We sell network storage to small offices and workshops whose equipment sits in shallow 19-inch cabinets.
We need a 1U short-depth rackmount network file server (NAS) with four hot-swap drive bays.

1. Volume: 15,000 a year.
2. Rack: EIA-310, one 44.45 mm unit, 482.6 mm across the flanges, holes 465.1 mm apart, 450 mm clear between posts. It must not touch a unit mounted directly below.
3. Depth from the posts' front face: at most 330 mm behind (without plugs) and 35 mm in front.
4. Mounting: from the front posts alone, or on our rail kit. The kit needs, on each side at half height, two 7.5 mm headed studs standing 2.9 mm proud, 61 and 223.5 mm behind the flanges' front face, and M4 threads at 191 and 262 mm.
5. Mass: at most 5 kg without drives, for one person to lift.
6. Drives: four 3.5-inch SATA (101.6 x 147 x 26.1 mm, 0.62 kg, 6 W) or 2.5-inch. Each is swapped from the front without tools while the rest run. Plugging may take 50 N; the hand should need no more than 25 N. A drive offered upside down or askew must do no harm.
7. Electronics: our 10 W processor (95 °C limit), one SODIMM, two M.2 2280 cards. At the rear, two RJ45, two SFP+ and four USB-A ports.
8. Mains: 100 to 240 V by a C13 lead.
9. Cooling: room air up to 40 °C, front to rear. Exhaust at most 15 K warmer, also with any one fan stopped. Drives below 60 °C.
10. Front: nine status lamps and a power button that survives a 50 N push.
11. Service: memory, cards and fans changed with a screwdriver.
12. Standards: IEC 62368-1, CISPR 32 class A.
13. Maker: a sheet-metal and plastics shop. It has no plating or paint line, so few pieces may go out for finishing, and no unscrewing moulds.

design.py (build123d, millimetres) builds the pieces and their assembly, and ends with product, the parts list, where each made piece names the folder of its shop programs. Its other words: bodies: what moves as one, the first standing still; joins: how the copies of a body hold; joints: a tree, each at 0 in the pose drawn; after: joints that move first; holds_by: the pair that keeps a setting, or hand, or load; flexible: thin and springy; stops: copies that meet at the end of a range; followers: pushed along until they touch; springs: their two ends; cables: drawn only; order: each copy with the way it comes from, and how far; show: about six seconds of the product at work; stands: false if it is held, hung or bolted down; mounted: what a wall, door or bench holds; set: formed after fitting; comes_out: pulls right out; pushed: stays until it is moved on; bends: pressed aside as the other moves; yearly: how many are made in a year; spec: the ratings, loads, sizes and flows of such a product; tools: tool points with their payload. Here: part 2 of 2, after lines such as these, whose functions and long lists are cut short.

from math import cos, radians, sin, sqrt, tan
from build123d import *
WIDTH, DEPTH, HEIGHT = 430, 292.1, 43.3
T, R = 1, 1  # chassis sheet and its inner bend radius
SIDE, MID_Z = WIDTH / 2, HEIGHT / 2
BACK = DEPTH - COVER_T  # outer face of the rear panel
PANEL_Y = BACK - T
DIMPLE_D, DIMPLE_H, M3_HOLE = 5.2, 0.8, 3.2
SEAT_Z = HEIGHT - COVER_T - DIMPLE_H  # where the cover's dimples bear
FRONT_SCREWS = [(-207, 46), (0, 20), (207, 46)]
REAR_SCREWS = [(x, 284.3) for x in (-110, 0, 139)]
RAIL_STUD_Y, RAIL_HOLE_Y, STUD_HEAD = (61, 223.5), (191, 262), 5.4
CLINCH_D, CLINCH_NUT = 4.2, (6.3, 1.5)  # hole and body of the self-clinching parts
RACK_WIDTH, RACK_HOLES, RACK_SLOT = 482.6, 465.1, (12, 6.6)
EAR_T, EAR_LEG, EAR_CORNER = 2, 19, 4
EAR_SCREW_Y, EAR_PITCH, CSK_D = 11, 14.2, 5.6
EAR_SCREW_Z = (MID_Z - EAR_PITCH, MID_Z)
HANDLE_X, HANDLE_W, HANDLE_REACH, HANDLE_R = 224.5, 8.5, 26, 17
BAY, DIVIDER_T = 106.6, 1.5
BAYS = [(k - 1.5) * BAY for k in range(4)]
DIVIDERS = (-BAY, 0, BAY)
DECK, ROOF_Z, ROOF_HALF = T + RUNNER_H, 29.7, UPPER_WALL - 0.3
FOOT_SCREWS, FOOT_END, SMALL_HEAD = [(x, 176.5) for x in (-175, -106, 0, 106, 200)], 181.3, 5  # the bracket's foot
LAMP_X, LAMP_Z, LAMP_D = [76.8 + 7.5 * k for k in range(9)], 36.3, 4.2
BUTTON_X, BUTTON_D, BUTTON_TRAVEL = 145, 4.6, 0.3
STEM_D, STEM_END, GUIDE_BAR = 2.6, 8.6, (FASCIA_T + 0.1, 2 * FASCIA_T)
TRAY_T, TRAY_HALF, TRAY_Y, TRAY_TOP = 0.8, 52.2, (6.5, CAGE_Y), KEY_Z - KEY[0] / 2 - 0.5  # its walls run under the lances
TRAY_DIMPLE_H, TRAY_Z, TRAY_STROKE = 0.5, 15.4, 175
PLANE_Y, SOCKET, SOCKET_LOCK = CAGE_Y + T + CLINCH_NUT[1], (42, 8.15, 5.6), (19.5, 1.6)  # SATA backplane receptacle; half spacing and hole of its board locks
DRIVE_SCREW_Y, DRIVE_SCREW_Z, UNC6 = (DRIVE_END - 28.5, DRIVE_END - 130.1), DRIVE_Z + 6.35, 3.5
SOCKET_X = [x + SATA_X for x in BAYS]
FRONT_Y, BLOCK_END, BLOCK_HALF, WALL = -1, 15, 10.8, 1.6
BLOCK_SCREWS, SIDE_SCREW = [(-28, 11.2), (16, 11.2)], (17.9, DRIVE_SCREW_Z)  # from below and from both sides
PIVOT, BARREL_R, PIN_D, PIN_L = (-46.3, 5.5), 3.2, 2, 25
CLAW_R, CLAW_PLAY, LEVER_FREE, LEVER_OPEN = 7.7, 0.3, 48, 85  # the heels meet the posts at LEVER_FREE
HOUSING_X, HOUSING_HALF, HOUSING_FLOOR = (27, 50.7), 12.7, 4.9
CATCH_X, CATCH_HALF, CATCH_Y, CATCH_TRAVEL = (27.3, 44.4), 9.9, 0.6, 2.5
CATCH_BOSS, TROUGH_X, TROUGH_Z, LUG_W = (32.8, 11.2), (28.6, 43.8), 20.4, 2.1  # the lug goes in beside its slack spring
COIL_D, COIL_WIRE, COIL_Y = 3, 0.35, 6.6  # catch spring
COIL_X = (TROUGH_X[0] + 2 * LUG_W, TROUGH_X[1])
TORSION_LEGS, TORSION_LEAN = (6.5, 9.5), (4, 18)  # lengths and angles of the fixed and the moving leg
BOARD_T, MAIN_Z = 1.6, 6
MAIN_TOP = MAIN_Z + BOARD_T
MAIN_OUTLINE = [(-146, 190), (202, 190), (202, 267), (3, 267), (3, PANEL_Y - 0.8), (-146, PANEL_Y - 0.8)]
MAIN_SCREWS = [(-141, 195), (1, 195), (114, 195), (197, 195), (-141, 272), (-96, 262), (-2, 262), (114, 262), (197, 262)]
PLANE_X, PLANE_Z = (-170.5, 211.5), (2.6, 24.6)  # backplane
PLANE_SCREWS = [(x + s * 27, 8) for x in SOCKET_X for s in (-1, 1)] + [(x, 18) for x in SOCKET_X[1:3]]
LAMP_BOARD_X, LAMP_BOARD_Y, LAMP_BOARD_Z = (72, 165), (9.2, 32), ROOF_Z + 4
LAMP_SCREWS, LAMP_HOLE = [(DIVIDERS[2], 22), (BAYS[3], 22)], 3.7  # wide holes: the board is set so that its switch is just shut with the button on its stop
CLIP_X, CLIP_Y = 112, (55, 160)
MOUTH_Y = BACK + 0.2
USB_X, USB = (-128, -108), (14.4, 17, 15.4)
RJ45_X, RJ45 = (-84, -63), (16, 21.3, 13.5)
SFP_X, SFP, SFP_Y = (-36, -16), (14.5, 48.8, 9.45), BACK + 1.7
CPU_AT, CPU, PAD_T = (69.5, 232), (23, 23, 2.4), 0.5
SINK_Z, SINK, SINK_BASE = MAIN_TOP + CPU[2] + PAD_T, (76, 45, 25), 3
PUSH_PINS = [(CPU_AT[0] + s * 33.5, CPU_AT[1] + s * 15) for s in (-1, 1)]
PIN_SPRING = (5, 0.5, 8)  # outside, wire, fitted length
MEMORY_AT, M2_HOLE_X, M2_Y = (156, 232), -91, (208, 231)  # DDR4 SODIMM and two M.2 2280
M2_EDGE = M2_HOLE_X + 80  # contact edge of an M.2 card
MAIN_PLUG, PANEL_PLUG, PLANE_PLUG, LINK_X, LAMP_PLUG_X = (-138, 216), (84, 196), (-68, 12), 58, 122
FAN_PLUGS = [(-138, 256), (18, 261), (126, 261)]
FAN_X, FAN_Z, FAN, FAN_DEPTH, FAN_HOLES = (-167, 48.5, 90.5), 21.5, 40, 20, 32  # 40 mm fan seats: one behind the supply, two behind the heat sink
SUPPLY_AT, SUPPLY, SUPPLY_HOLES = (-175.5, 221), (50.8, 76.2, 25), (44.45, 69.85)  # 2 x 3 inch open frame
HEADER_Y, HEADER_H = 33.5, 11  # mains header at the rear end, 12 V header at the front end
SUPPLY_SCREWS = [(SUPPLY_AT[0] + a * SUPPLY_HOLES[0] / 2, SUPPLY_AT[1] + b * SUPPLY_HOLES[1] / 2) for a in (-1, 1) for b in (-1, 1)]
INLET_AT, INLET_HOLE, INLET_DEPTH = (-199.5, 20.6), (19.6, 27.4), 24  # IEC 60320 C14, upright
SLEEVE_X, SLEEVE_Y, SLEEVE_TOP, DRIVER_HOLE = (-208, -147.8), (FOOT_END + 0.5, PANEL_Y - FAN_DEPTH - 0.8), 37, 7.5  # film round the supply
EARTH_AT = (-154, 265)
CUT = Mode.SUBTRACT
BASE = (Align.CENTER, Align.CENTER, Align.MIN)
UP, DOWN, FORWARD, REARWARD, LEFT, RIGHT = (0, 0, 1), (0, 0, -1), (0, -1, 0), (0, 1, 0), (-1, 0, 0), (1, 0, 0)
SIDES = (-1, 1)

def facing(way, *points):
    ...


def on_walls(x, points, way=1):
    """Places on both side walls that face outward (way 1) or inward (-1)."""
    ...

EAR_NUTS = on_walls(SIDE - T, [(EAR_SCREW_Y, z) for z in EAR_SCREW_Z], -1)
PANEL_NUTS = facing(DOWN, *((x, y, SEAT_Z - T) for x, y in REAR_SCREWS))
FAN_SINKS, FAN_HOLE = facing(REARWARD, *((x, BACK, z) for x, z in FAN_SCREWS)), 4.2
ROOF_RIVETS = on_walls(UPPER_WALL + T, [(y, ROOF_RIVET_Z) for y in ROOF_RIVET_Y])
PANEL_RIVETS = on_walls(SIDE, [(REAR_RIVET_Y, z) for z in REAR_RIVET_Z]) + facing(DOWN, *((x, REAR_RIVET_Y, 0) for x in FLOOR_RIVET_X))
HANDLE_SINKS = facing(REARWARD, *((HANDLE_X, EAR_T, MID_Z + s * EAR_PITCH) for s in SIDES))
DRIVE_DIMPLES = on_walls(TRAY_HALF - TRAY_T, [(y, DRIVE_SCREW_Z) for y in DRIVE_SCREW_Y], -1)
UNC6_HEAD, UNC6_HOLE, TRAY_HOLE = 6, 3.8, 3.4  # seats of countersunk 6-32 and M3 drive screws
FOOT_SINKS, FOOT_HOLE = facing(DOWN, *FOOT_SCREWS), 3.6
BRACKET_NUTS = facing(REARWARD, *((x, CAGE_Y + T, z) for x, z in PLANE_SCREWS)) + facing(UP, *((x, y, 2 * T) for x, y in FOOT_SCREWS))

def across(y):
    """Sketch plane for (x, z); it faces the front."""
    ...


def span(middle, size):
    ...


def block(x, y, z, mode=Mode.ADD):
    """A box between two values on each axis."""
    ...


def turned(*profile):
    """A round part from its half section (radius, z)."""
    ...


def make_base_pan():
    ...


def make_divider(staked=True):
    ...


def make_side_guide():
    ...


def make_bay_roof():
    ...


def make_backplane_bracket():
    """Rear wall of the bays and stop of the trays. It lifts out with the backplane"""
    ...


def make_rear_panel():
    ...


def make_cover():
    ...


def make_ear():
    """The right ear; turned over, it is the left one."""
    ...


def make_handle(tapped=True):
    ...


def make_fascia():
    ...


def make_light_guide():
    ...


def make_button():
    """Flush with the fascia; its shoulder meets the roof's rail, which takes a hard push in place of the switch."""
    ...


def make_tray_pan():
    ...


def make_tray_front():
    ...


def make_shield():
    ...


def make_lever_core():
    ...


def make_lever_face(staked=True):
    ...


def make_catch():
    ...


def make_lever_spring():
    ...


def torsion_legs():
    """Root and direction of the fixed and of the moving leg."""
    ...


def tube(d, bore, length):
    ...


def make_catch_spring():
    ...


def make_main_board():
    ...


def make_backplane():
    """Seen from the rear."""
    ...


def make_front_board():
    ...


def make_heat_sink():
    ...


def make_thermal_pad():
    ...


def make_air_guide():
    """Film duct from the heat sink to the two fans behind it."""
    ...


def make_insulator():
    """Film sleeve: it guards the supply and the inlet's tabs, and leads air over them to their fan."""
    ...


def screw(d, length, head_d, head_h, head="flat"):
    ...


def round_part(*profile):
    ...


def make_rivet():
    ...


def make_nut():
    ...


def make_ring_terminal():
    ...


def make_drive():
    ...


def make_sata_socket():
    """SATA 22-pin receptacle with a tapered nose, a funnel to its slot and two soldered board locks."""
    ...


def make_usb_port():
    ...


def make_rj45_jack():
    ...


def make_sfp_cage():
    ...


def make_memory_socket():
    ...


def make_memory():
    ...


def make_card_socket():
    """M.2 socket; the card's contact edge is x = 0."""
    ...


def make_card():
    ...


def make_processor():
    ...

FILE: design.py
def make_tact_switch():
    with BuildPart() as switch:
        block(span(0, 4.7), (1, 4.5), (0, 1.9))
        block(span(0, 2.7), (1, 2.5 + BUTTON_TRAVEL), (0.35, 1.65), CUT)
    return switch.part


def make_switch_plunger():
    with BuildPart() as plunger:
        block(span(0, 2.6), (0, 2.5), (0.4, 1.6))
    return plunger.part


def make_status_lamp():
    """Side-view lamp; it shines forward, 1 mm above its board."""
    with BuildPart() as lamp:
        block(span(0, 3), (0, 1), (0, 2))
    return lamp.part

def make_fan_frame():
    with BuildPart() as frame:
        with BuildSketch():
            RectangleRounded(FAN, FAN, 3)
            Circle(19.2, mode=CUT)
            with GridLocations(FAN_HOLES, FAN_HOLES, 2, 2):
                Circle(M3_HOLE / 2, mode=CUT)
        extrude(amount=FAN_DEPTH)
        with BuildSketch():
            Circle(9.5)
            with PolarLocations(0, 2, 45, 180):
                Rectangle(FAN - 1, 2)
        extrude(amount=2.5)
        Cylinder(1.5, 12, align=BASE)
    return frame.part


def make_fan_rotor():
    with BuildPart() as rotor:
        turned((1.55, 2.6), (9.5, 2.6), (9.5, 19), (0, 19), (0, 12.1), (1.55, 12.1))
        with Locations((0, 0, 11)), PolarLocations(13.3, 5):
            Box(8.8, 14, 0.9, rotation=(50, 0, 0))
    return rotor.part


def make_supply():
    w, length, h = SUPPLY
    with BuildPart() as supply:
        Box(w, length, BOARD_T, align=BASE)
        Box(w - 2, length - 18, h, align=BASE)
        with GridLocations(0, 2 * HEADER_Y, 1, 2):
            Box(20, 6, HEADER_H, align=BASE)
        with GridLocations(*SUPPLY_HOLES, 2, 2):
            Hole(M3_HOLE / 2)
    return supply.part


def make_cable_clip():
    with BuildPart() as clip:
        block(span(0, 8), span(0, 10), (0, 1.2))
        block((-3, 2.6), span(0, 5), (0, 5))
        block((-1.8, 3), span(0, 5), (1.2, 4), CUT)
    return clip.part


def make_inlet():
    """Snap-in C14 inlet; the panel's outer face is y = 0."""
    w, h = INLET_HOLE[0] - 0.3, INLET_HOLE[1] - 0.3
    with BuildPart() as inlet:
        block(span(0, 23), (0, 2.5), span(0, 30.5))
        block(span(0, w), (-17, 0), span(0, h))
        block(span(0, 8), (-3, -T), span(0, h + 1.2))
        with BuildSketch(across(2.5)) as recess:
            Rectangle(16.3, 24.25)
            chamfer(recess.vertices().group_by(Axis.X)[-1], 4.5)
        extrude(amount=17, mode=CUT)
        for x, z, tip in ((-2, -7, -2.5), (-2, 7, -2.5), (2, 0, 0.5)):
            block(span(x, 4), (-14.5, tip), span(z, 2))
            block(span(x, 4.8), (-INLET_DEPTH, -17), span(z, 0.8))
    return inlet.part


if __name__ == "__main__":
    bays = [Pos(x, 0, 0) for x in BAYS]
    ears = [Location(), Pos(0, 0, HEIGHT) * Rot(0, 180, 0)]
    fans = [Pos(x, PANEL_Y, FAN_Z) * Rot(90, 0, 0) for x in FAN_X]
    switch_at = Pos(BUTTON_X, STEM_END, LAMP_BOARD_Z + BOARD_T)
    front_screws = facing(DOWN, *((x, y, DECK) for x, y in BLOCK_SCREWS)) + on_walls(TRAY_HALF, [SIDE_SCREW])
    pin_top = SINK_Z + SINK_BASE + PIN_SPRING[2] - MAIN_Z

    divider, side_guide, ear, handle, rivet = make_divider(), make_side_guide(), make_ear(), make_handle(), make_rivet()
    tray_pan, tray_front, shield, drive = make_tray_pan(), make_tray_front(), make_shield(), make_drive()
    lever_core, lever_face, lever_spring = make_lever_core(), make_lever_face(), make_lever_spring()

    catch, catch_spring, sata_socket = make_catch(), make_catch_spring(), make_sata_socket()
    usb_port, rj45_jack, sfp_cage = make_usb_port(), make_rj45_jack(), make_sfp_cage()
    fan_frame, fan_rotor = make_fan_frame(), make_fan_rotor()
    short_standoff, board_standoff, cover_standoff = (tube(CLINCH_D, 3, h) for h in (4, MAIN_Z, SEAT_Z - ROOF_Z))
    board_screw, fan_screw = screw(3, 5, 5.6, 2.4, "pan"), screw(4, 10, CSK_D, 0, "countersunk")
    flush_screw, catch_screw, bracket_screw = screw(3, 4, 5, 0.7), screw(2.2, 4.5, 6.5, 1.2), screw(3, 4, SMALL_HEAD, 0, "countersunk")

    front_screw, drive_screw = screw(3, 8, CSK_D, 0, "countersunk"), screw(UNC6, 4.8, UNC6_HEAD, 0, "countersunk")
    ear_screw, handle_screw = screw(3, 4.5, CSK_D, 0, "countersunk"), screw(3, 8, CSK_D, 0, "countersunk")
    rail_stud = round_part((0, -T), (STUD_HEAD / 2, -T), (CLINCH_D / 2, (STUD_HEAD - CLINCH_D) / 2 - T), (CLINCH_D / 2, 0), (2.6, 0), (2.6, 1.6), (3.75, 1.6), (3.75, 2.5), (3.3, 2.9), (0, 2.9))
    pivot_pin = round_part((0, 0), (0.8, 0), (1, 0.2), (1, PIN_L - 0.2), (0.8, PIN_L), (0, PIN_L))
    clinch_nut = round_part((1.5, -0.9), (CLINCH_D / 2, -0.9), (CLINCH_D / 2, 0), (CLINCH_NUT[0] / 2, 0), (CLINCH_NUT[0] / 2, CLINCH_NUT[1]), (1.5, CLINCH_NUT[1]))
    cable_clip, card_spacer = make_cable_clip(), tube(4.4, 2, 2.5)
    card_socket, card, card_screw, status_lamp = make_card_socket(), make_card(), screw(2, 3, 4.5, 0.7), make_status_lamp()
    push_pin = round_part((0, -2.5), (1, -2.5), (1.9, 0), (1.5, 0), (1.5, pin_top), (3, pin_top), (3, pin_top + 1.5), (0, pin_top + 1.5))
    pin_spring = tube(PIN_SPRING[0], PIN_SPRING[0] - 2 * PIN_SPRING[1], PIN_SPRING[2])

    assembly = Compound(children=[
        Location() * make_base_pan(),  # Base pan-1
        *[Pos(x, 0, 0) * divider for x in DIVIDERS],  # Divider
        *[Pos(s * (SIDE - T - DIVIDER_T / 2), 0, 0) * side_guide for s in SIDES],  # Side guide
        Location() * make_bay_roof(),  # Bay roof-1
        Location() * make_backplane_bracket(),  # Backplane bracket-1
        *[p.location * bracket_screw for p in FOOT_SINKS],  # Bracket screw
        Location() * make_rear_panel(),  # Rear panel-1
        Location() * make_cover(),  # Cover-1
        *[p.location * rivet for p in ROOF_RIVETS + PANEL_RIVETS],  # Rivet
        *[p.location * rail_stud for p in on_walls(SIDE, [(y, MID_Z) for y in RAIL_STUD_Y])],  # Rail stud
        *[Pos(x, y, 0) * board_standoff for x, y in MAIN_SCREWS + SUPPLY_SCREWS],  # Board standoff
        *[p.location * clinch_nut for p in EAR_NUTS + PANEL_NUTS + BRACKET_NUTS],  # Clinch nut
        *[Pos(CLIP_X, y, ROOF_Z + T) * cable_clip for y in CLIP_Y],  # Cable clip
        *[Pos(x, y, ROOF_Z) * cover_standoff for x, y in FRONT_SCREWS],  # Cover standoff
        *[Pos(x, y, ROOF_Z) * short_standoff for x, y in LAMP_SCREWS],  # Short standoff
        *[Pos(x, y, HEIGHT - DIMPLE_H) * flush_screw for x, y in FRONT_SCREWS + REAR_SCREWS],  # Flush screw
        *[p.location * flush_screw for p in facing(REARWARD, *((x, PLANE_Y + BOARD_T, z) for x, z in PLANE_SCREWS))],  # Flush screw
        *[side * ear for side in ears],  # Ear
        *[side * Pos(HANDLE_X, 0, MID_Z) * handle for side in ears],  # Handle
        *[side * p.location * handle_screw for side in ears for p in HANDLE_SINKS],  # Handle screw
        *[p.location * ear_screw for p in on_walls(SIDE + EAR_T, [(EAR_SCREW_Y, z) for z in EAR_SCREW_Z])],  # Ear screw
        Location() * make_fascia(),  # Fascia-1
        Location() * make_light_guide(),  # Light guide-1
        Pos(BUTTON_X, 0, LAMP_Z) * make_button(),  # Power button-1
        Pos(0, 0, LAMP_BOARD_Z) * make_front_board(),  # Front board-1
        switch_at * make_tact_switch(),  # Tact switch-1
        switch_at * make_switch_plunger(),  # Switch plunger-1
        *[Pos(x, LAMP_BOARD_Y[0] + 0.2, LAMP_BOARD_Z + BOARD_T) * status_lamp for x in LAMP_X],  # Status lamp
        Plane((0, PLANE_Y, 0), (-1, 0, 0), REARWARD).location * make_backplane(),  # Backplane-1
        *[Pos(x, 0, 0) * sata_socket for x in SOCKET_X],  # SATA socket
        Pos(0, 0, MAIN_Z) * make_main_board(),  # Main board-1
        *[Pos(x, y, MAIN_TOP) * board_screw for x, y in MAIN_SCREWS],  # Board screw
        *[Pos(x, y, LAMP_BOARD_Z + BOARD_T) * board_screw for x, y in LAMP_SCREWS],  # Board screw
        *[Pos(x, y, MAIN_TOP) * board_screw for x, y in SUPPLY_SCREWS],  # Board screw
        *[Pos(M2_HOLE_X, y, MAIN_TOP) * card_spacer for y in M2_Y],  # Card spacer
        *[Pos(M2_EDGE, y, MAIN_TOP) * card_socket for y in M2_Y],  # Card socket
        *[Pos(M2_EDGE, y, MAIN_TOP) * card for y in M2_Y],  # Card
        *[Pos(M2_HOLE_X, y, MAIN_TOP + 3.3) * card_screw for y in M2_Y],  # Card screw
        *[Pos(x, MOUTH_Y, MAIN_TOP) * usb_port for x in USB_X],  # USB port
        *[Pos(x, MOUTH_Y, MAIN_TOP) * rj45_jack for x in RJ45_X],  # RJ45 jack
        *[Pos(x, SFP_Y, MAIN_TOP) * sfp_cage for x in SFP_X],  # SFP cage
        Pos(*MEMORY_AT, MAIN_TOP) * make_memory_socket(),  # Memory socket-1
        Pos(*MEMORY_AT, MAIN_TOP) * make_memory(),  # Memory module-1
        Pos(*CPU_AT, MAIN_TOP) * make_processor(),  # Processor-1
        Pos(*CPU_AT, SINK_Z - PAD_T) * make_thermal_pad(),  # Thermal pad-1
        Pos(*CPU_AT, SINK_Z) * make_heat_sink(),  # Heat sink-1
        Pos(*CPU_AT, SINK_Z) * make_air_guide(),  # Air guide-1
        *[Pos(x, y, MAIN_Z) * push_pin for x, y in PUSH_PINS],  # Push pin
        *[Pos(x, y, SINK_Z + SINK_BASE) * pin_spring for x, y in PUSH_PINS],  # Push pin spring
        *[fan * fan_frame for fan in fans],  # Fan frame
        *[fan * fan_rotor for fan in fans],  # Fan rotor
        *[p.location * fan_screw for p in FAN_SINKS],  # Fan screw
        Location() * make_insulator(),  # Insulator-1
        Pos(*SUPPLY_AT, MAIN_Z) * make_supply(),  # Power supply-1
        Pos(INLET_AT[0], BACK, INLET_AT[1]) * make_inlet(),  # Mains inlet-1
        Pos(*EARTH_AT, 0) * round_part((0, 0), (2, 0), (2, 9.5), (1.55, 10), (0, 10)),  # Earth stud-1
        Pos(*EARTH_AT, T) * tube(8, 4.3, 0.5),  # Toothed washer-1
        Pos(*EARTH_AT, T + 0.5) * make_ring_terminal(),  # Ring terminal-1
        Pos(*EARTH_AT, T + 1.3) * make_nut(),  # Earth nut-1
        *[bay * tray_pan for bay in bays],  # Tray pan
        *[bay * tray_front for bay in bays],  # Tray front
        *[bay * shield for bay in bays],  # Shield
        *[bay * p.location * front_screw for bay in bays for p in front_screws],  # Front screw
        *[bay * lever_core for bay in bays],  # Lever core
        *[bay * lever_face for bay in bays],  # Lever face
        *[bay * Pos(*PIVOT, TRAY_Z - PIN_L / 2) * pivot_pin for bay in bays],  # Pivot pin
        *[bay * Pos(*PIVOT, 0) * lever_spring for bay in bays],  # Lever spring
        *[bay * catch for bay in bays],  # Catch
        *[bay * Pos(COIL_X[0], COIL_Y, TROUGH_Z) * Rot(0, 90, 0) * catch_spring for bay in bays],  # Catch spring
        *[bay * Pos(CATCH_BOSS[0], HOUSING_FLOOR + WALL + 0.15, CATCH_BOSS[1]) * Rot(-90, 0, 0) * catch_screw for bay in bays],  # Catch screw
        *[bay * drive for bay in bays],  # Drive
        *[bay * p.location * drive_screw for bay in bays for p in on_walls(TRAY_HALF, [(y, DRIVE_SCREW_Z) for y in DRIVE_SCREW_Y])],  # Drive screw
    ])


def copies(name, first, last=None):
    return [f"{name}-{k}" for k in range(first, (last or first) + 1)]


def made(name, material, finish, **more):
    return {name: {"folder": name.lower().replace(" ", "_"), "material": material, "finish": finish, **more}}


def thread(d, pitch, length, start=0):
    return [{"male": True, "d": d, "pitch": pitch, "from": [0, 0, -start], "to": [0, 0, -length]}]


def put(names, way=UP, travel=50):
    return {"put": [names] if isinstance(names, str) else names, "from": way, "travel": travel}


def inward(name, first, last, travel=12):
    """Copies that come from the left (first half) and from the right."""
    half = (first + last) // 2
    return [put(copies(name, first, half), LEFT, travel), put(copies(name, half + 1, last), RIGHT, travel)]


def tray_steps(n):
    return [{"group": f"lever {n}", "steps": [{"put": [f"Lever face-{n}"]}, put(f"Lever core-{n}", REARWARD, 15)]},
            {"group": f"tray {n}", "steps": [
                {"put": [f"Tray front-{n}"]}, put(f"Catch spring-{n}", FORWARD, 12),
                {"put": [f"Catch-{n}"], "path": [[0, -1.9, 0], [-LUG_W, 0, 0], [0, -15, 0]]}, put(f"Catch screw-{n}", REARWARD, 15),
                put(f"Lever spring-{n}", REARWARD, 20), {"put": [f"@lever {n}"], "path": [[-1.7, 0, 0], [0, -20, 0]]}, put(f"Pivot pin-{n}", UP, 30),
                put(f"Shield-{n}", REARWARD, 15), put(f"Tray pan-{n}", DOWN, 30), put(copies("Front screw", 4 * n - 3, 4 * n - 2), DOWN, 12),
                *inward("Front screw", 4 * n - 1, 4 * n),
                put(f"Drive-{n}", UP, 30), *inward("Drive screw", 4 * n - 3, 4 * n)]},
            put(f"@tray {n}", FORWARD, TRAY_STROKE)]  # it goes in with its lever open, which is then shut


def lead(d, finish, *points):
    return {"d": d, "finish": finish, "through": [["frame", point, way] for point, way in points]}


GALVANISED, BLACK = "galvanised steel DX51D", "#1c1c1c plastic"
TRAYS = list(enumerate(BAYS, 1))
FAN_NAME, SWITCH_NAME = "fan 40 x 20 12 V 1.4 W 10 CFM 100 Pa", "side-push tact switch 4.7 x 3.5, 2.2 N"
PORTS = copies("USB port", 1, 2) + copies("RJ45 jack", 1, 2) + copies("SFP cage", 1, 2) + copies("Card spacer", 1, 2) + copies("Card socket", 1, 2) + ["Memory socket-1", "Processor-1"]
RED_WIRE, BLACK_WIRE = "red rubber", "black rubber"
TAB_END, PLANE_BACK = BACK - INLET_DEPTH, PLANE_Y + BOARD_T
MAINS_Y, OUTPUT_Y, HEADER_TOP = SUPPLY_AT[1] + HEADER_Y, SUPPLY_AT[1] - HEADER_Y, MAIN_Z + HEADER_H
MOUTH_GAP = SLEEVE_Y[0] - 3.5
FAN_WIRES = (BLACK_WIRE, RED_WIRE, "yellow rubber", "blue rubber")  # minus, 12 V, speed signal, PWM
POLES = ((0, RED_WIRE), (-3, BLACK_WIRE))  # offset of plus and minus in a 12 V plug
LEG_TIPS = [root + way * length + Vector(*PIVOT) for (root, way), length in zip(torsion_legs(), TORSION_LEGS)]

product = {
    "name": "1U short-depth four-bay rack NAS",
    "yearly": 15000,
    "pieces": {
        **made("Base pan", GALVANISED, "zinc steel"), **made("Bay roof", GALVANISED, "zinc steel"), **made("Rear panel", GALVANISED, "zinc steel"),
        **made("Cover", GALVANISED, "zinc steel"), **made("Divider", GALVANISED, "zinc steel", set=True), **made("Side guide", GALVANISED, "zinc steel"),
        **made("Backplane bracket", GALVANISED, "zinc steel"), **made("Ear", "steel DC01", "nickel"), **made("Handle", "aluminium A380", "black paint"),
        **made("Fascia", "PC-ABS V0", BLACK), **made("Light guide", "PC", "clear"), **made("Power button", "PC-ABS V0", "#2a2a2a plastic"),
        **made("Tray pan", GALVANISED, "zinc steel"), **made("Tray front", "PC-ABS V0", BLACK), **made("Shield", "stainless spring steel 301", "stainless steel", flexible=True),
        **made("Lever core", "stainless steel 304", "stainless steel"),  # quarter-hard strip, 515 MPa yield
        **made("Lever face", "PC-ABS V0", BLACK, set=True), **made("Catch", "acetal (POM)", BLACK),
        **made("Lever spring", "spring steel", "steel", flexible=True), **made("Catch spring", "spring steel", "steel"),
        **made("Main board", "FR4", "green plastic"), **made("Backplane", "FR4", "green plastic"), **made("Front board", "FR4", "green plastic"),
        **made("Heat sink", "aluminium 6063-T6", "aluminium"), **made("Thermal pad", "silicone", "grey rubber"),
        **made("Air guide", "PC V0", BLACK), **made("Insulator", "PC V0", BLACK),
        "Rivet": {"bought": "countersunk blind rivet 3 x 5, steel", "material": "steel", "finish": "zinc steel", "set": True},
        "Rail stud": {"bought": "riveted shoulder stud 7.5 x 2.9", "material": "steel", "finish": "zinc steel", "set": True},
        "Board standoff": {"bought": "STANDOFF M3x6"}, "Cover standoff": {"bought": "STANDOFF M3x12"}, "Short standoff": {"bought": "STANDOFF M3x4"},
        "Board screw": {"bought": "ISO7045 M3x5"}, "Clinch nut": {"bought": "CLINCH M3"},
        "Fan screw": {"bought": "countersunk thread-forming screw 4x10, cross recess", "material": "steel", "finish": "zinc steel", "threads": thread(4, -1.4, 10, 0.8)},
        "Pivot pin": {"bought": "knurled hinge pin 2 x 25, hardened", "material": "stainless steel", "finish": "stainless steel"},
        "Flush screw": {"bought": "wafer-head screw M3x4, cross recess", "material": "steel", "finish": "zinc steel", "threads": thread(3, 0.5, 4)},
        "Bracket screw": {"bought": "small-head countersunk screw M3x4, cross recess, thread lock", "material": "steel", "finish": "zinc steel", "threads": thread(3, 0.5, 4, 1)},
        # Its tip ends flush with the clinch nut, clear of the tray
        "Ear screw": {"bought": "countersunk screw M3x4.5, cross recess, thread lock", "material": "steel", "finish": "nickel", "threads": thread(3, 0.5, 4.5, 1.3)},
        "Handle screw": {"bought": "countersunk screw M3x8, cross recess, thread lock", "material": "steel", "finish": "nickel", "threads": thread(3, 0.5, 8, 1.3)},
        "Front screw": {"bought": "countersunk thread-forming screw 3x8, cross recess", "material": "steel", "finish": "zinc steel", "threads": thread(3, -1, 8, 1.3)},
        "Catch screw": {"bought": "washer-head thread-forming screw 2.2x4.5, cross recess", "material": "steel", "finish": "zinc steel", "threads": thread(2.2, -0.8, 4.5)},
        "Drive screw": {"bought": "countersunk drive screw 6-32 x 3/16, cross recess", "material": "steel", "finish": "zinc steel", "threads": thread(UNC6, 0.794, 4.8, 1.25)},
        "Earth stud": {"bought": "STUD M4x10"}, "Earth nut": {"bought": "ISO4032 M4"},
        "Toothed washer": {"bought": "toothed lock washer DIN 6797 M4", "material": "steel", "finish": "zinc steel"},
        "Ring terminal": {"bought": "crimp ring terminal M4, earth lead", "material": "copper", "finish": "tin"},
        "Mains inlet": {"bought": "snap-in mains inlet IEC 60320 C14, 250 V 10 A", "material": "PA6 V0", "finish": BLACK, "grams": 10},
        "Power supply": {"bought": "open-frame power supply 2 x 3 inch, 100-240 V to 12 V 100 W with fuse and thermal cut-out", "material": "FR4", "finish": "dark grey plastic", "grams": 150},
        "Cable clip": {"bought": "self-adhesive cable clip for 3 mm", "material": "PA6", "finish": BLACK},
        "Card spacer": {"bought": "solder-on spacer M2 x 2.5", "material": "brass", "finish": "tin",
                        "threads": [{"male": False, "d": 2, "pitch": 0.4, "from": [0, 0, 2.5], "to": [0, 0, 0]}]},
        "Card socket": {"bought": "M.2 socket, 4.2 mm high", "material": "PBT-GF30 V0", "finish": BLACK},
        "Card": {"bought": "M.2 2280 card", "material": "FR4", "finish": "green plastic", "grams": 7},
        "Card screw": {"bought": "wafer-head screw M2x3, cross recess", "material": "steel", "finish": "zinc steel", "threads": thread(2, 0.4, 3)},
        "Fan frame": {"bought": FAN_NAME, "material": "PBT-GF30 V0", "finish": BLACK, "grams": 18},
        "Fan rotor": {"bought": FAN_NAME, "material": "PBT-GF30 V0", "finish": BLACK, "grams": 9},
        "Tact switch": {"bought": SWITCH_NAME, "material": "PA6", "finish": "steel"},
        "Switch plunger": {"bought": SWITCH_NAME, "material": "PA6", "finish": BLACK},
        "Status lamp": {"bought": "side-view LED 3 x 1 x 2", "material": "PC", "finish": "clear"},
        "SATA socket": {"bought": "SATA 22-pin backplane socket with board locks", "material": "PBT-GF30 V0", "finish": BLACK, "grams": 3},
        "USB port": {"bought": "stacked USB-A socket", "material": "steel", "finish": "nickel", "grams": 5},
        "RJ45 jack": {"bought": "shielded RJ45 jack with magnetics, 2.5GBASE-T", "material": "PBT-GF30 V0", "finish": "nickel", "grams": 6},
        "SFP cage": {"bought": "SFP+ cage with connector", "material": "nickel silver", "finish": "nickel", "grams": 5},
        "Memory socket": {"bought": "DDR4 SODIMM socket with side clips", "material": "PBT-GF30 V0", "finish": BLACK, "grams": 4},
        "Memory module": {"bought": "DDR4 SODIMM 4 GB", "material": "FR4", "finish": "green plastic", "grams": 8},
        "Processor": {"bought": "processor chip, four cores, BGA-484, 10 W", "material": "silicon", "finish": "dark grey plastic", "grams": 4},
        "Push pin": {"bought": "heat sink push pin 3 x 18", "material": "PA6", "finish": BLACK, "flexible": True},
        "Push pin spring": {"bought": "compression spring 0.5 x 5 x 13", "material": "spring steel", "finish": "steel"},
        # Each tray is fitted with a drive, which is screwed to it
        "Drive": {"bought": "3.5 inch SATA hard drive 6 W", "material": "aluminium", "finish": "aluminium", "grams": 620,
                  "threads": [{"male": False, "d": UNC6, "pitch": 0.794, "from": p.offset(TRAY_DIMPLE_H + 0.1).origin, "to": p.offset(6).origin} for p in DRIVE_DIMPLES]},
    },

    "bodies": {
        "frame": ["Base pan-1"], "button": ["Power button-1", "Switch plunger-1"],
        **{f"rotor {n}": [f"Fan rotor-{n}"] for n in (1, 2, 3)},
        **{f"tray {n}": [f"{p}-{n}" for p in ("Tray pan", "Tray front", "Shield", "Pivot pin", "Lever spring", "Catch spring", "Drive")]
           + copies("Front screw", 4 * n - 3, 4 * n) + copies("Drive screw", 4 * n - 3, 4 * n) for n, _ in TRAYS},
        **{f"lever {n}": [f"Lever core-{n}", f"Lever face-{n}"] for n, _ in TRAYS},
        **{f"catch {n}": [f"Catch-{n}", f"Catch screw-{n}"] for n, _ in TRAYS},
    },

    "joins": [
        *([c, "Base pan-1", "press"] for c in copies("Board standoff", 1, 13) + copies("Clinch nut", 1, 4) + ["Earth stud-1"]),
        *([c, "Rear panel-1", "press"] for c in copies("Clinch nut", 5, 7)),
        *([c, "Backplane bracket-1", "press"] for c in copies("Clinch nut", 8, 22)),
        *([c, "Bay roof-1", "press"] for c in copies("Cover standoff", 1, 3) + copies("Short standoff", 1, 2)),
        *([c, "Base pan-1", "weld"] for c in copies("Side guide", 1, 2)),  # spot welds
        *([c, "Base pan-1", "stake"] for c in copies("Rail stud", 1, 4)),
        *([c, sheet, "stake"] for c in copies("Divider", 1, 3) for sheet in ("Base pan-1", "Bay roof-1")),
        *([c, sheet, "stake"] for c in copies("Rivet", 1, 4) for sheet in ("Base pan-1", "Bay roof-1")),
        *([c, sheet, "stake"] for c in copies("Rivet", 5, 11) for sheet in ("Base pan-1", "Rear panel-1")),
        ["Fascia-1", "Bay roof-1", "snap"], ["Mains inlet-1", "Rear panel-1", "snap"],
        *([c, "Front board-1", "solder"] for c in ["Tact switch-1", *copies("Status lamp", 1, 9)]), *([c, "Backplane-1", "solder"] for c in copies("SATA socket", 1, 4)),
        *([c, "Main board-1", "solder"] for c in PORTS), ["Memory module-1", "Memory socket-1", "snap"],
        *([c, "Main board-1", "snap"] for c in copies("Push pin", 1, 2)),
        ["Thermal pad-1", "Heat sink-1", "glue"], ["Air guide-1", "Heat sink-1", "glue"], ["Insulator-1", "Base pan-1", "glue"],
        *([c, "Bay roof-1", "glue"] for c in copies("Cable clip", 1, 2)),
        *([f"Pivot pin-{n}", f"Tray front-{n}", "press"] for n, _ in TRAYS), *([f"Lever face-{n}", f"Lever core-{n}", "stake"] for n, _ in TRAYS),
    ],
    "joints": [
        *({"name": f"tray {n}", "type": "slide", "on": "frame", "moves": f"tray {n}", "at": [x, 0, DECK], "axis": FORWARD, "range": [0, TRAY_STROKE],
           "comes_out": True, "after": {f"catch {n}": CATCH_TRAVEL, f"lever {n}": LEVER_FREE}} for n, x in TRAYS),
        *({"name": f"lever {n}", "type": "hinge", "on": f"tray {n}", "moves": f"lever {n}", "at": [x + PIVOT[0], PIVOT[1], TRAY_Z], "axis": DOWN,
           "range": [0, LEVER_OPEN], "after": {f"catch {n}": CATCH_TRAVEL}, "holds_by": [f"Catch-{n}", f"Lever core-{n}"]} for n, x in TRAYS),
        *({"name": f"catch {n}", "type": "slide", "on": f"tray {n}", "moves": f"catch {n}", "at": [x + CATCH_BOSS[0], HOUSING_FLOOR, TRAY_Z], "axis": RIGHT,
           "range": [0, CATCH_TRAVEL]} for n, x in TRAYS),
        # The switch's dome returns the button
        {"name": "button", "type": "slide", "on": "frame", "moves": "button", "at": [BUTTON_X, 0, LAMP_Z], "axis": REARWARD, "range": [0, BUTTON_TRAVEL]},
        *({"name": f"fan {n}", "type": "hinge", "on": "frame", "moves": f"rotor {n}", "at": [x, PANEL_Y, FAN_Z], "axis": REARWARD} for n, x in enumerate(FAN_X, 1)),
    ],
    "stops": [
        *({"joint": f"tray {n}", "at": 0, "between": [f"Tray pan-{n}", "Backplane bracket-1"]} for n, _ in TRAYS),
        {"joint": "button", "at": BUTTON_TRAVEL, "between": ["Power button-1", "Bay roof-1"]},
        *({"joint": f"catch {n}", "at": end, "between": [f"Catch-{n}", f"Tray front-{n}"]} for n, _ in TRAYS for end in (0, CATCH_TRAVEL)),
        *({"joint": f"lever {n}", "at": LEVER_OPEN, "between": [f"Lever core-{n}", f"Tray front-{n}"]} for n, _ in TRAYS),
    ],
    "followers": [{"joint": f"tray {n}", "between": [f"Lever core-{n}", wall], "pushed": True} for n, wall in enumerate(["Side guide-1", *copies("Divider", 1, 3)], 1)],
    "bends": [[f"Shield-{n}", "Bay roof-1"] for n, _ in TRAYS],
    "springs": [
        *({"copy": f"Catch spring-{n}", "from": [f"tray {n}", [x + COIL_X[1], COIL_Y, TROUGH_Z]], "to": [f"catch {n}", [x + COIL_X[0], COIL_Y, TROUGH_Z]]} for n, x in TRAYS),
        *({"copy": f"Lever spring-{n}", "from": [f"tray {n}", LEG_TIPS[0] + (x, 0, 0)], "to": [f"lever {n}", LEG_TIPS[1] + (x, 0, 0)]} for n, x in TRAYS),
    ],
    "cables": [
        lead(2.4, "brown rubber", ((INLET_AT[0] - 2, TAB_END, INLET_AT[1] + 7), FORWARD), ((SUPPLY_AT[0] + 2, MAINS_Y, HEADER_TOP), DOWN)),
        lead(2.4, "blue rubber", ((INLET_AT[0] - 2, TAB_END, INLET_AT[1] - 7), FORWARD), ((INLET_AT[0] + 2, TAB_END - 11, 21), UP), ((SUPPLY_AT[0] - 6, MAINS_Y, HEADER_TOP), DOWN)),
        lead(2.4, "green rubber", ((INLET_AT[0] + 2, TAB_END, INLET_AT[1]), FORWARD), ((INLET_AT[0] + 12, EARTH_AT[1] - 2, 12), DOWN), ((EARTH_AT[0] - 13, EARTH_AT[1], 3.2), RIGHT)),
        # 12 V to the main board, the backplane and the fans; it leaves the sleeve by its mouth
        *(lead(2, colour, ((SUPPLY_AT[0] - 2 + k, OUTPUT_Y, HEADER_TOP), UP), ((SLEEVE_X[1] - 8, MOUTH_GAP, 30 - k), RIGHT), ((SLEEVE_X[1] + 2, MOUTH_GAP, 30 - k), RIGHT),
               ((MAIN_PLUG[0], MAIN_PLUG[1] + k, MAIN_TOP), DOWN)) for k, colour in POLES),
        *(lead(2, colour, ((SUPPLY_AT[0] + 5 + k, OUTPUT_Y, HEADER_TOP), UP), ((SLEEVE_X[1] - 8, MOUTH_GAP, 24 - k), RIGHT), ((SLEEVE_X[1] + 2, MOUTH_GAP, 24 - k), RIGHT),
               ((PLANE_PLUG[0] - 20, 196, 20 - k), RIGHT), ((PLANE_PLUG[0], PLANE_BACK, PLANE_PLUG[1] - k), FORWARD)) for k, colour in POLES),
        *(lead(1, colour, ((fan + side * FAN / 2, PANEL_Y - FAN_DEPTH + 2, 18 + k), (side, 0, 0)), ((x + (k - 1.5) * 2.54, y, MAIN_TOP), DOWN))
          for fan, side, (x, y) in zip(FAN_X, (1, -1, 1), FAN_PLUGS) for k, colour in enumerate(FAN_WIRES)),
        lead(2, "white rubber", ((LINK_X, PLANE_BACK + 1, PLANE_Z[1] - 3), UP), ((LINK_X, PLANE_Y + 11, 18), DOWN), ((LINK_X, MAIN_OUTLINE[0][1] + 3, MAIN_TOP + 1), REARWARD)),
        lead(2.5, BLACK_WIRE, ((LAMP_PLUG_X, LAMP_BOARD_Y[1] - 2, LAMP_BOARD_Z + BOARD_T + 1), REARWARD), *(((CLIP_X, y, ROOF_Z + T + 2.6), REARWARD) for y in CLIP_Y), ((*PANEL_PLUG, MAIN_TOP), DOWN)),
    ],
    "order": [
        {"put": ["Base pan-1"]}, put(copies("Board standoff", 1, 13) + ["Earth stud-1"], DOWN, 12), *inward("Rail stud", 1, 4),
        put(copies("Clinch nut", 1, 2), RIGHT, 5), put(copies("Clinch nut", 3, 4), LEFT, 5),
        *({"put": [f"Side guide-{n}"], "path": [[-2 * s, 0, 0], [0, 0, 45]]} for n, s in enumerate(SIDES, 1)), put(copies("Divider", 1, 3)),
        {"group": "roof", "steps": [{"put": ["Bay roof-1"]}, put(copies("Cover standoff", 1, 3) + copies("Short standoff", 1, 2), DOWN, 15)]},
        put("@roof"), *inward("Rivet", 1, 4),
        {"group": "rear panel", "steps": [{"put": ["Rear panel-1"]}, put(copies("Clinch nut", 5, 7), DOWN, 5)]},
        put("@rear panel", REARWARD, 15), *inward("Rivet", 5, 8), put(copies("Rivet", 9, 11), DOWN, 8),
        {"group": "front board", "steps": [{"put": ["Front board-1"]}, put(["Tact switch-1", "Switch plunger-1", *copies("Status lamp", 1, 9)], UP, 5)]},
        put(["Light guide-1", "Power button-1"], FORWARD, 12), put("Fascia-1", FORWARD, 12),
        put("@front board", UP, 15), put(copies("Board screw", 10, 11), UP, 12), put(copies("Cable clip", 1, 2), UP, 15),
        put("Toothed washer-1"), put("Ring terminal-1"), put("Earth nut-1"),
        {"group": "supply", "steps": [{"put": ["Insulator-1"]}, put("Power supply-1", FORWARD, 85)]}, put("@supply"), put(copies("Board screw", 12, 15)),
        put("Mains inlet-1", REARWARD, 30),  # its leads are drawn out through the panel and pushed on first
        {"group": "main board", "steps": [
            {"put": ["Main board-1"]}, put(PORTS, UP, 20),
            put("Memory module-1", FORWARD, 30),  # it goes in tilted and is pressed down into its clips
            put(copies("Card", 1, 2), LEFT, 30), put(copies("Card screw", 1, 2), UP, 10),
            {"group": "sink", "steps": [{"put": ["Heat sink-1"]}, put("Thermal pad-1", DOWN, 5)]}, put("@sink"),
            put(copies("Push pin spring", 1, 2)), put(copies("Push pin", 1, 2))]},
        {"put": ["@main board"], "path": [[0, -4, 0], [0, 0, 16], [0, -8.5, 0], [0, 0, 30]]}, put(copies("Board screw", 1, 9)),
        {"group": "backplane", "steps": [
            {"put": ["Backplane bracket-1"]}, put(copies("Clinch nut", 8, 17), REARWARD, 5),
            put(copies("Clinch nut", 18, 22), UP, 5),
            {"group": "sockets", "steps": [{"put": ["Backplane-1"]}, put(copies("SATA socket", 1, 4), FORWARD, 15)]},
            {"put": ["@sockets"], "path": [[0, 0, 1.1], [0, 20, 0]]}, put(copies("Flush screw", 7, 16), REARWARD, 10)]},
        put("@backplane"), put(copies("Bracket screw", 1, 5), DOWN, 8),
        *(put([f"Fan frame-{n}", f"Fan rotor-{n}"]) for n in (1, 2, 3)), put(copies("Fan screw", 1, 12), REARWARD, 15), put("Air guide-1"),
        *(step for n, way in ((1, 1), (2, -1)) for step in (
            {"group": f"ear {n}", "steps": [{"put": [f"Ear-{n}"]}, put(f"Handle-{n}", FORWARD, 10), put(copies("Handle screw", 2 * n - 1, 2 * n), REARWARD, 25)]},
            put(f"@ear {n}", (way, 0, 0), 15))),
        *inward("Ear screw", 1, 4), put("Cover-1", UP, 15), put(copies("Flush screw", 1, 6), UP, 8),
        *(step for n, _ in TRAYS for step in tray_steps(n)),
    ],
    "show": [
        {"move": {"button": BUTTON_TRAVEL}, "seconds": 0.3}, {"move": {"button": 0}, "light": True, "seconds": 0.3},
        {"move": {f"fan {n}": 1080 for n in (1, 2, 3)}, "seconds": 0.8, "steady": True},
        {"move": {"catch 2": CATCH_TRAVEL}, "seconds": 0.4}, {"move": {"lever 2": LEVER_OPEN}, "seconds": 0.6}, {"move": {"tray 2": 130}, "seconds": 1.4},
        {"move": {"tray 2": 4.9}, "seconds": 1.4}, {"move": {"lever 2": 0}, "seconds": 0.6}, {"move": {"catch 2": 0}, "seconds": 0.3},
    ],
    "mounted": ["Ear-1", "Ear-2"],
    "stands": False,
    "spec": {
        "size": [RACK_WIDTH, None, HEIGHT], "grams": 6650,  # with its four drives
        "volts": 230, "watts": 100,  # it takes 100 to 240 V
        "mates": [["Ear-1", "rack 19 1U"], ["Tray pan-1", "drive 3.5 bay"], ["SFP cage-1", "SFP cage"], ["RJ45 jack-1", "RJ45 jack"],
                  ["Mains inlet-1", "C14"], ["Rear panel-1", "fan 40 seat"]],
        "swap": {"pull": FORWARD, "grip": "Lever face-2", "release": "catch 2", "tools": False, "undo": []},
        "air": {"in": FORWARD, "watts": 70, "rise": 15, "inlet": 40},
    },
}
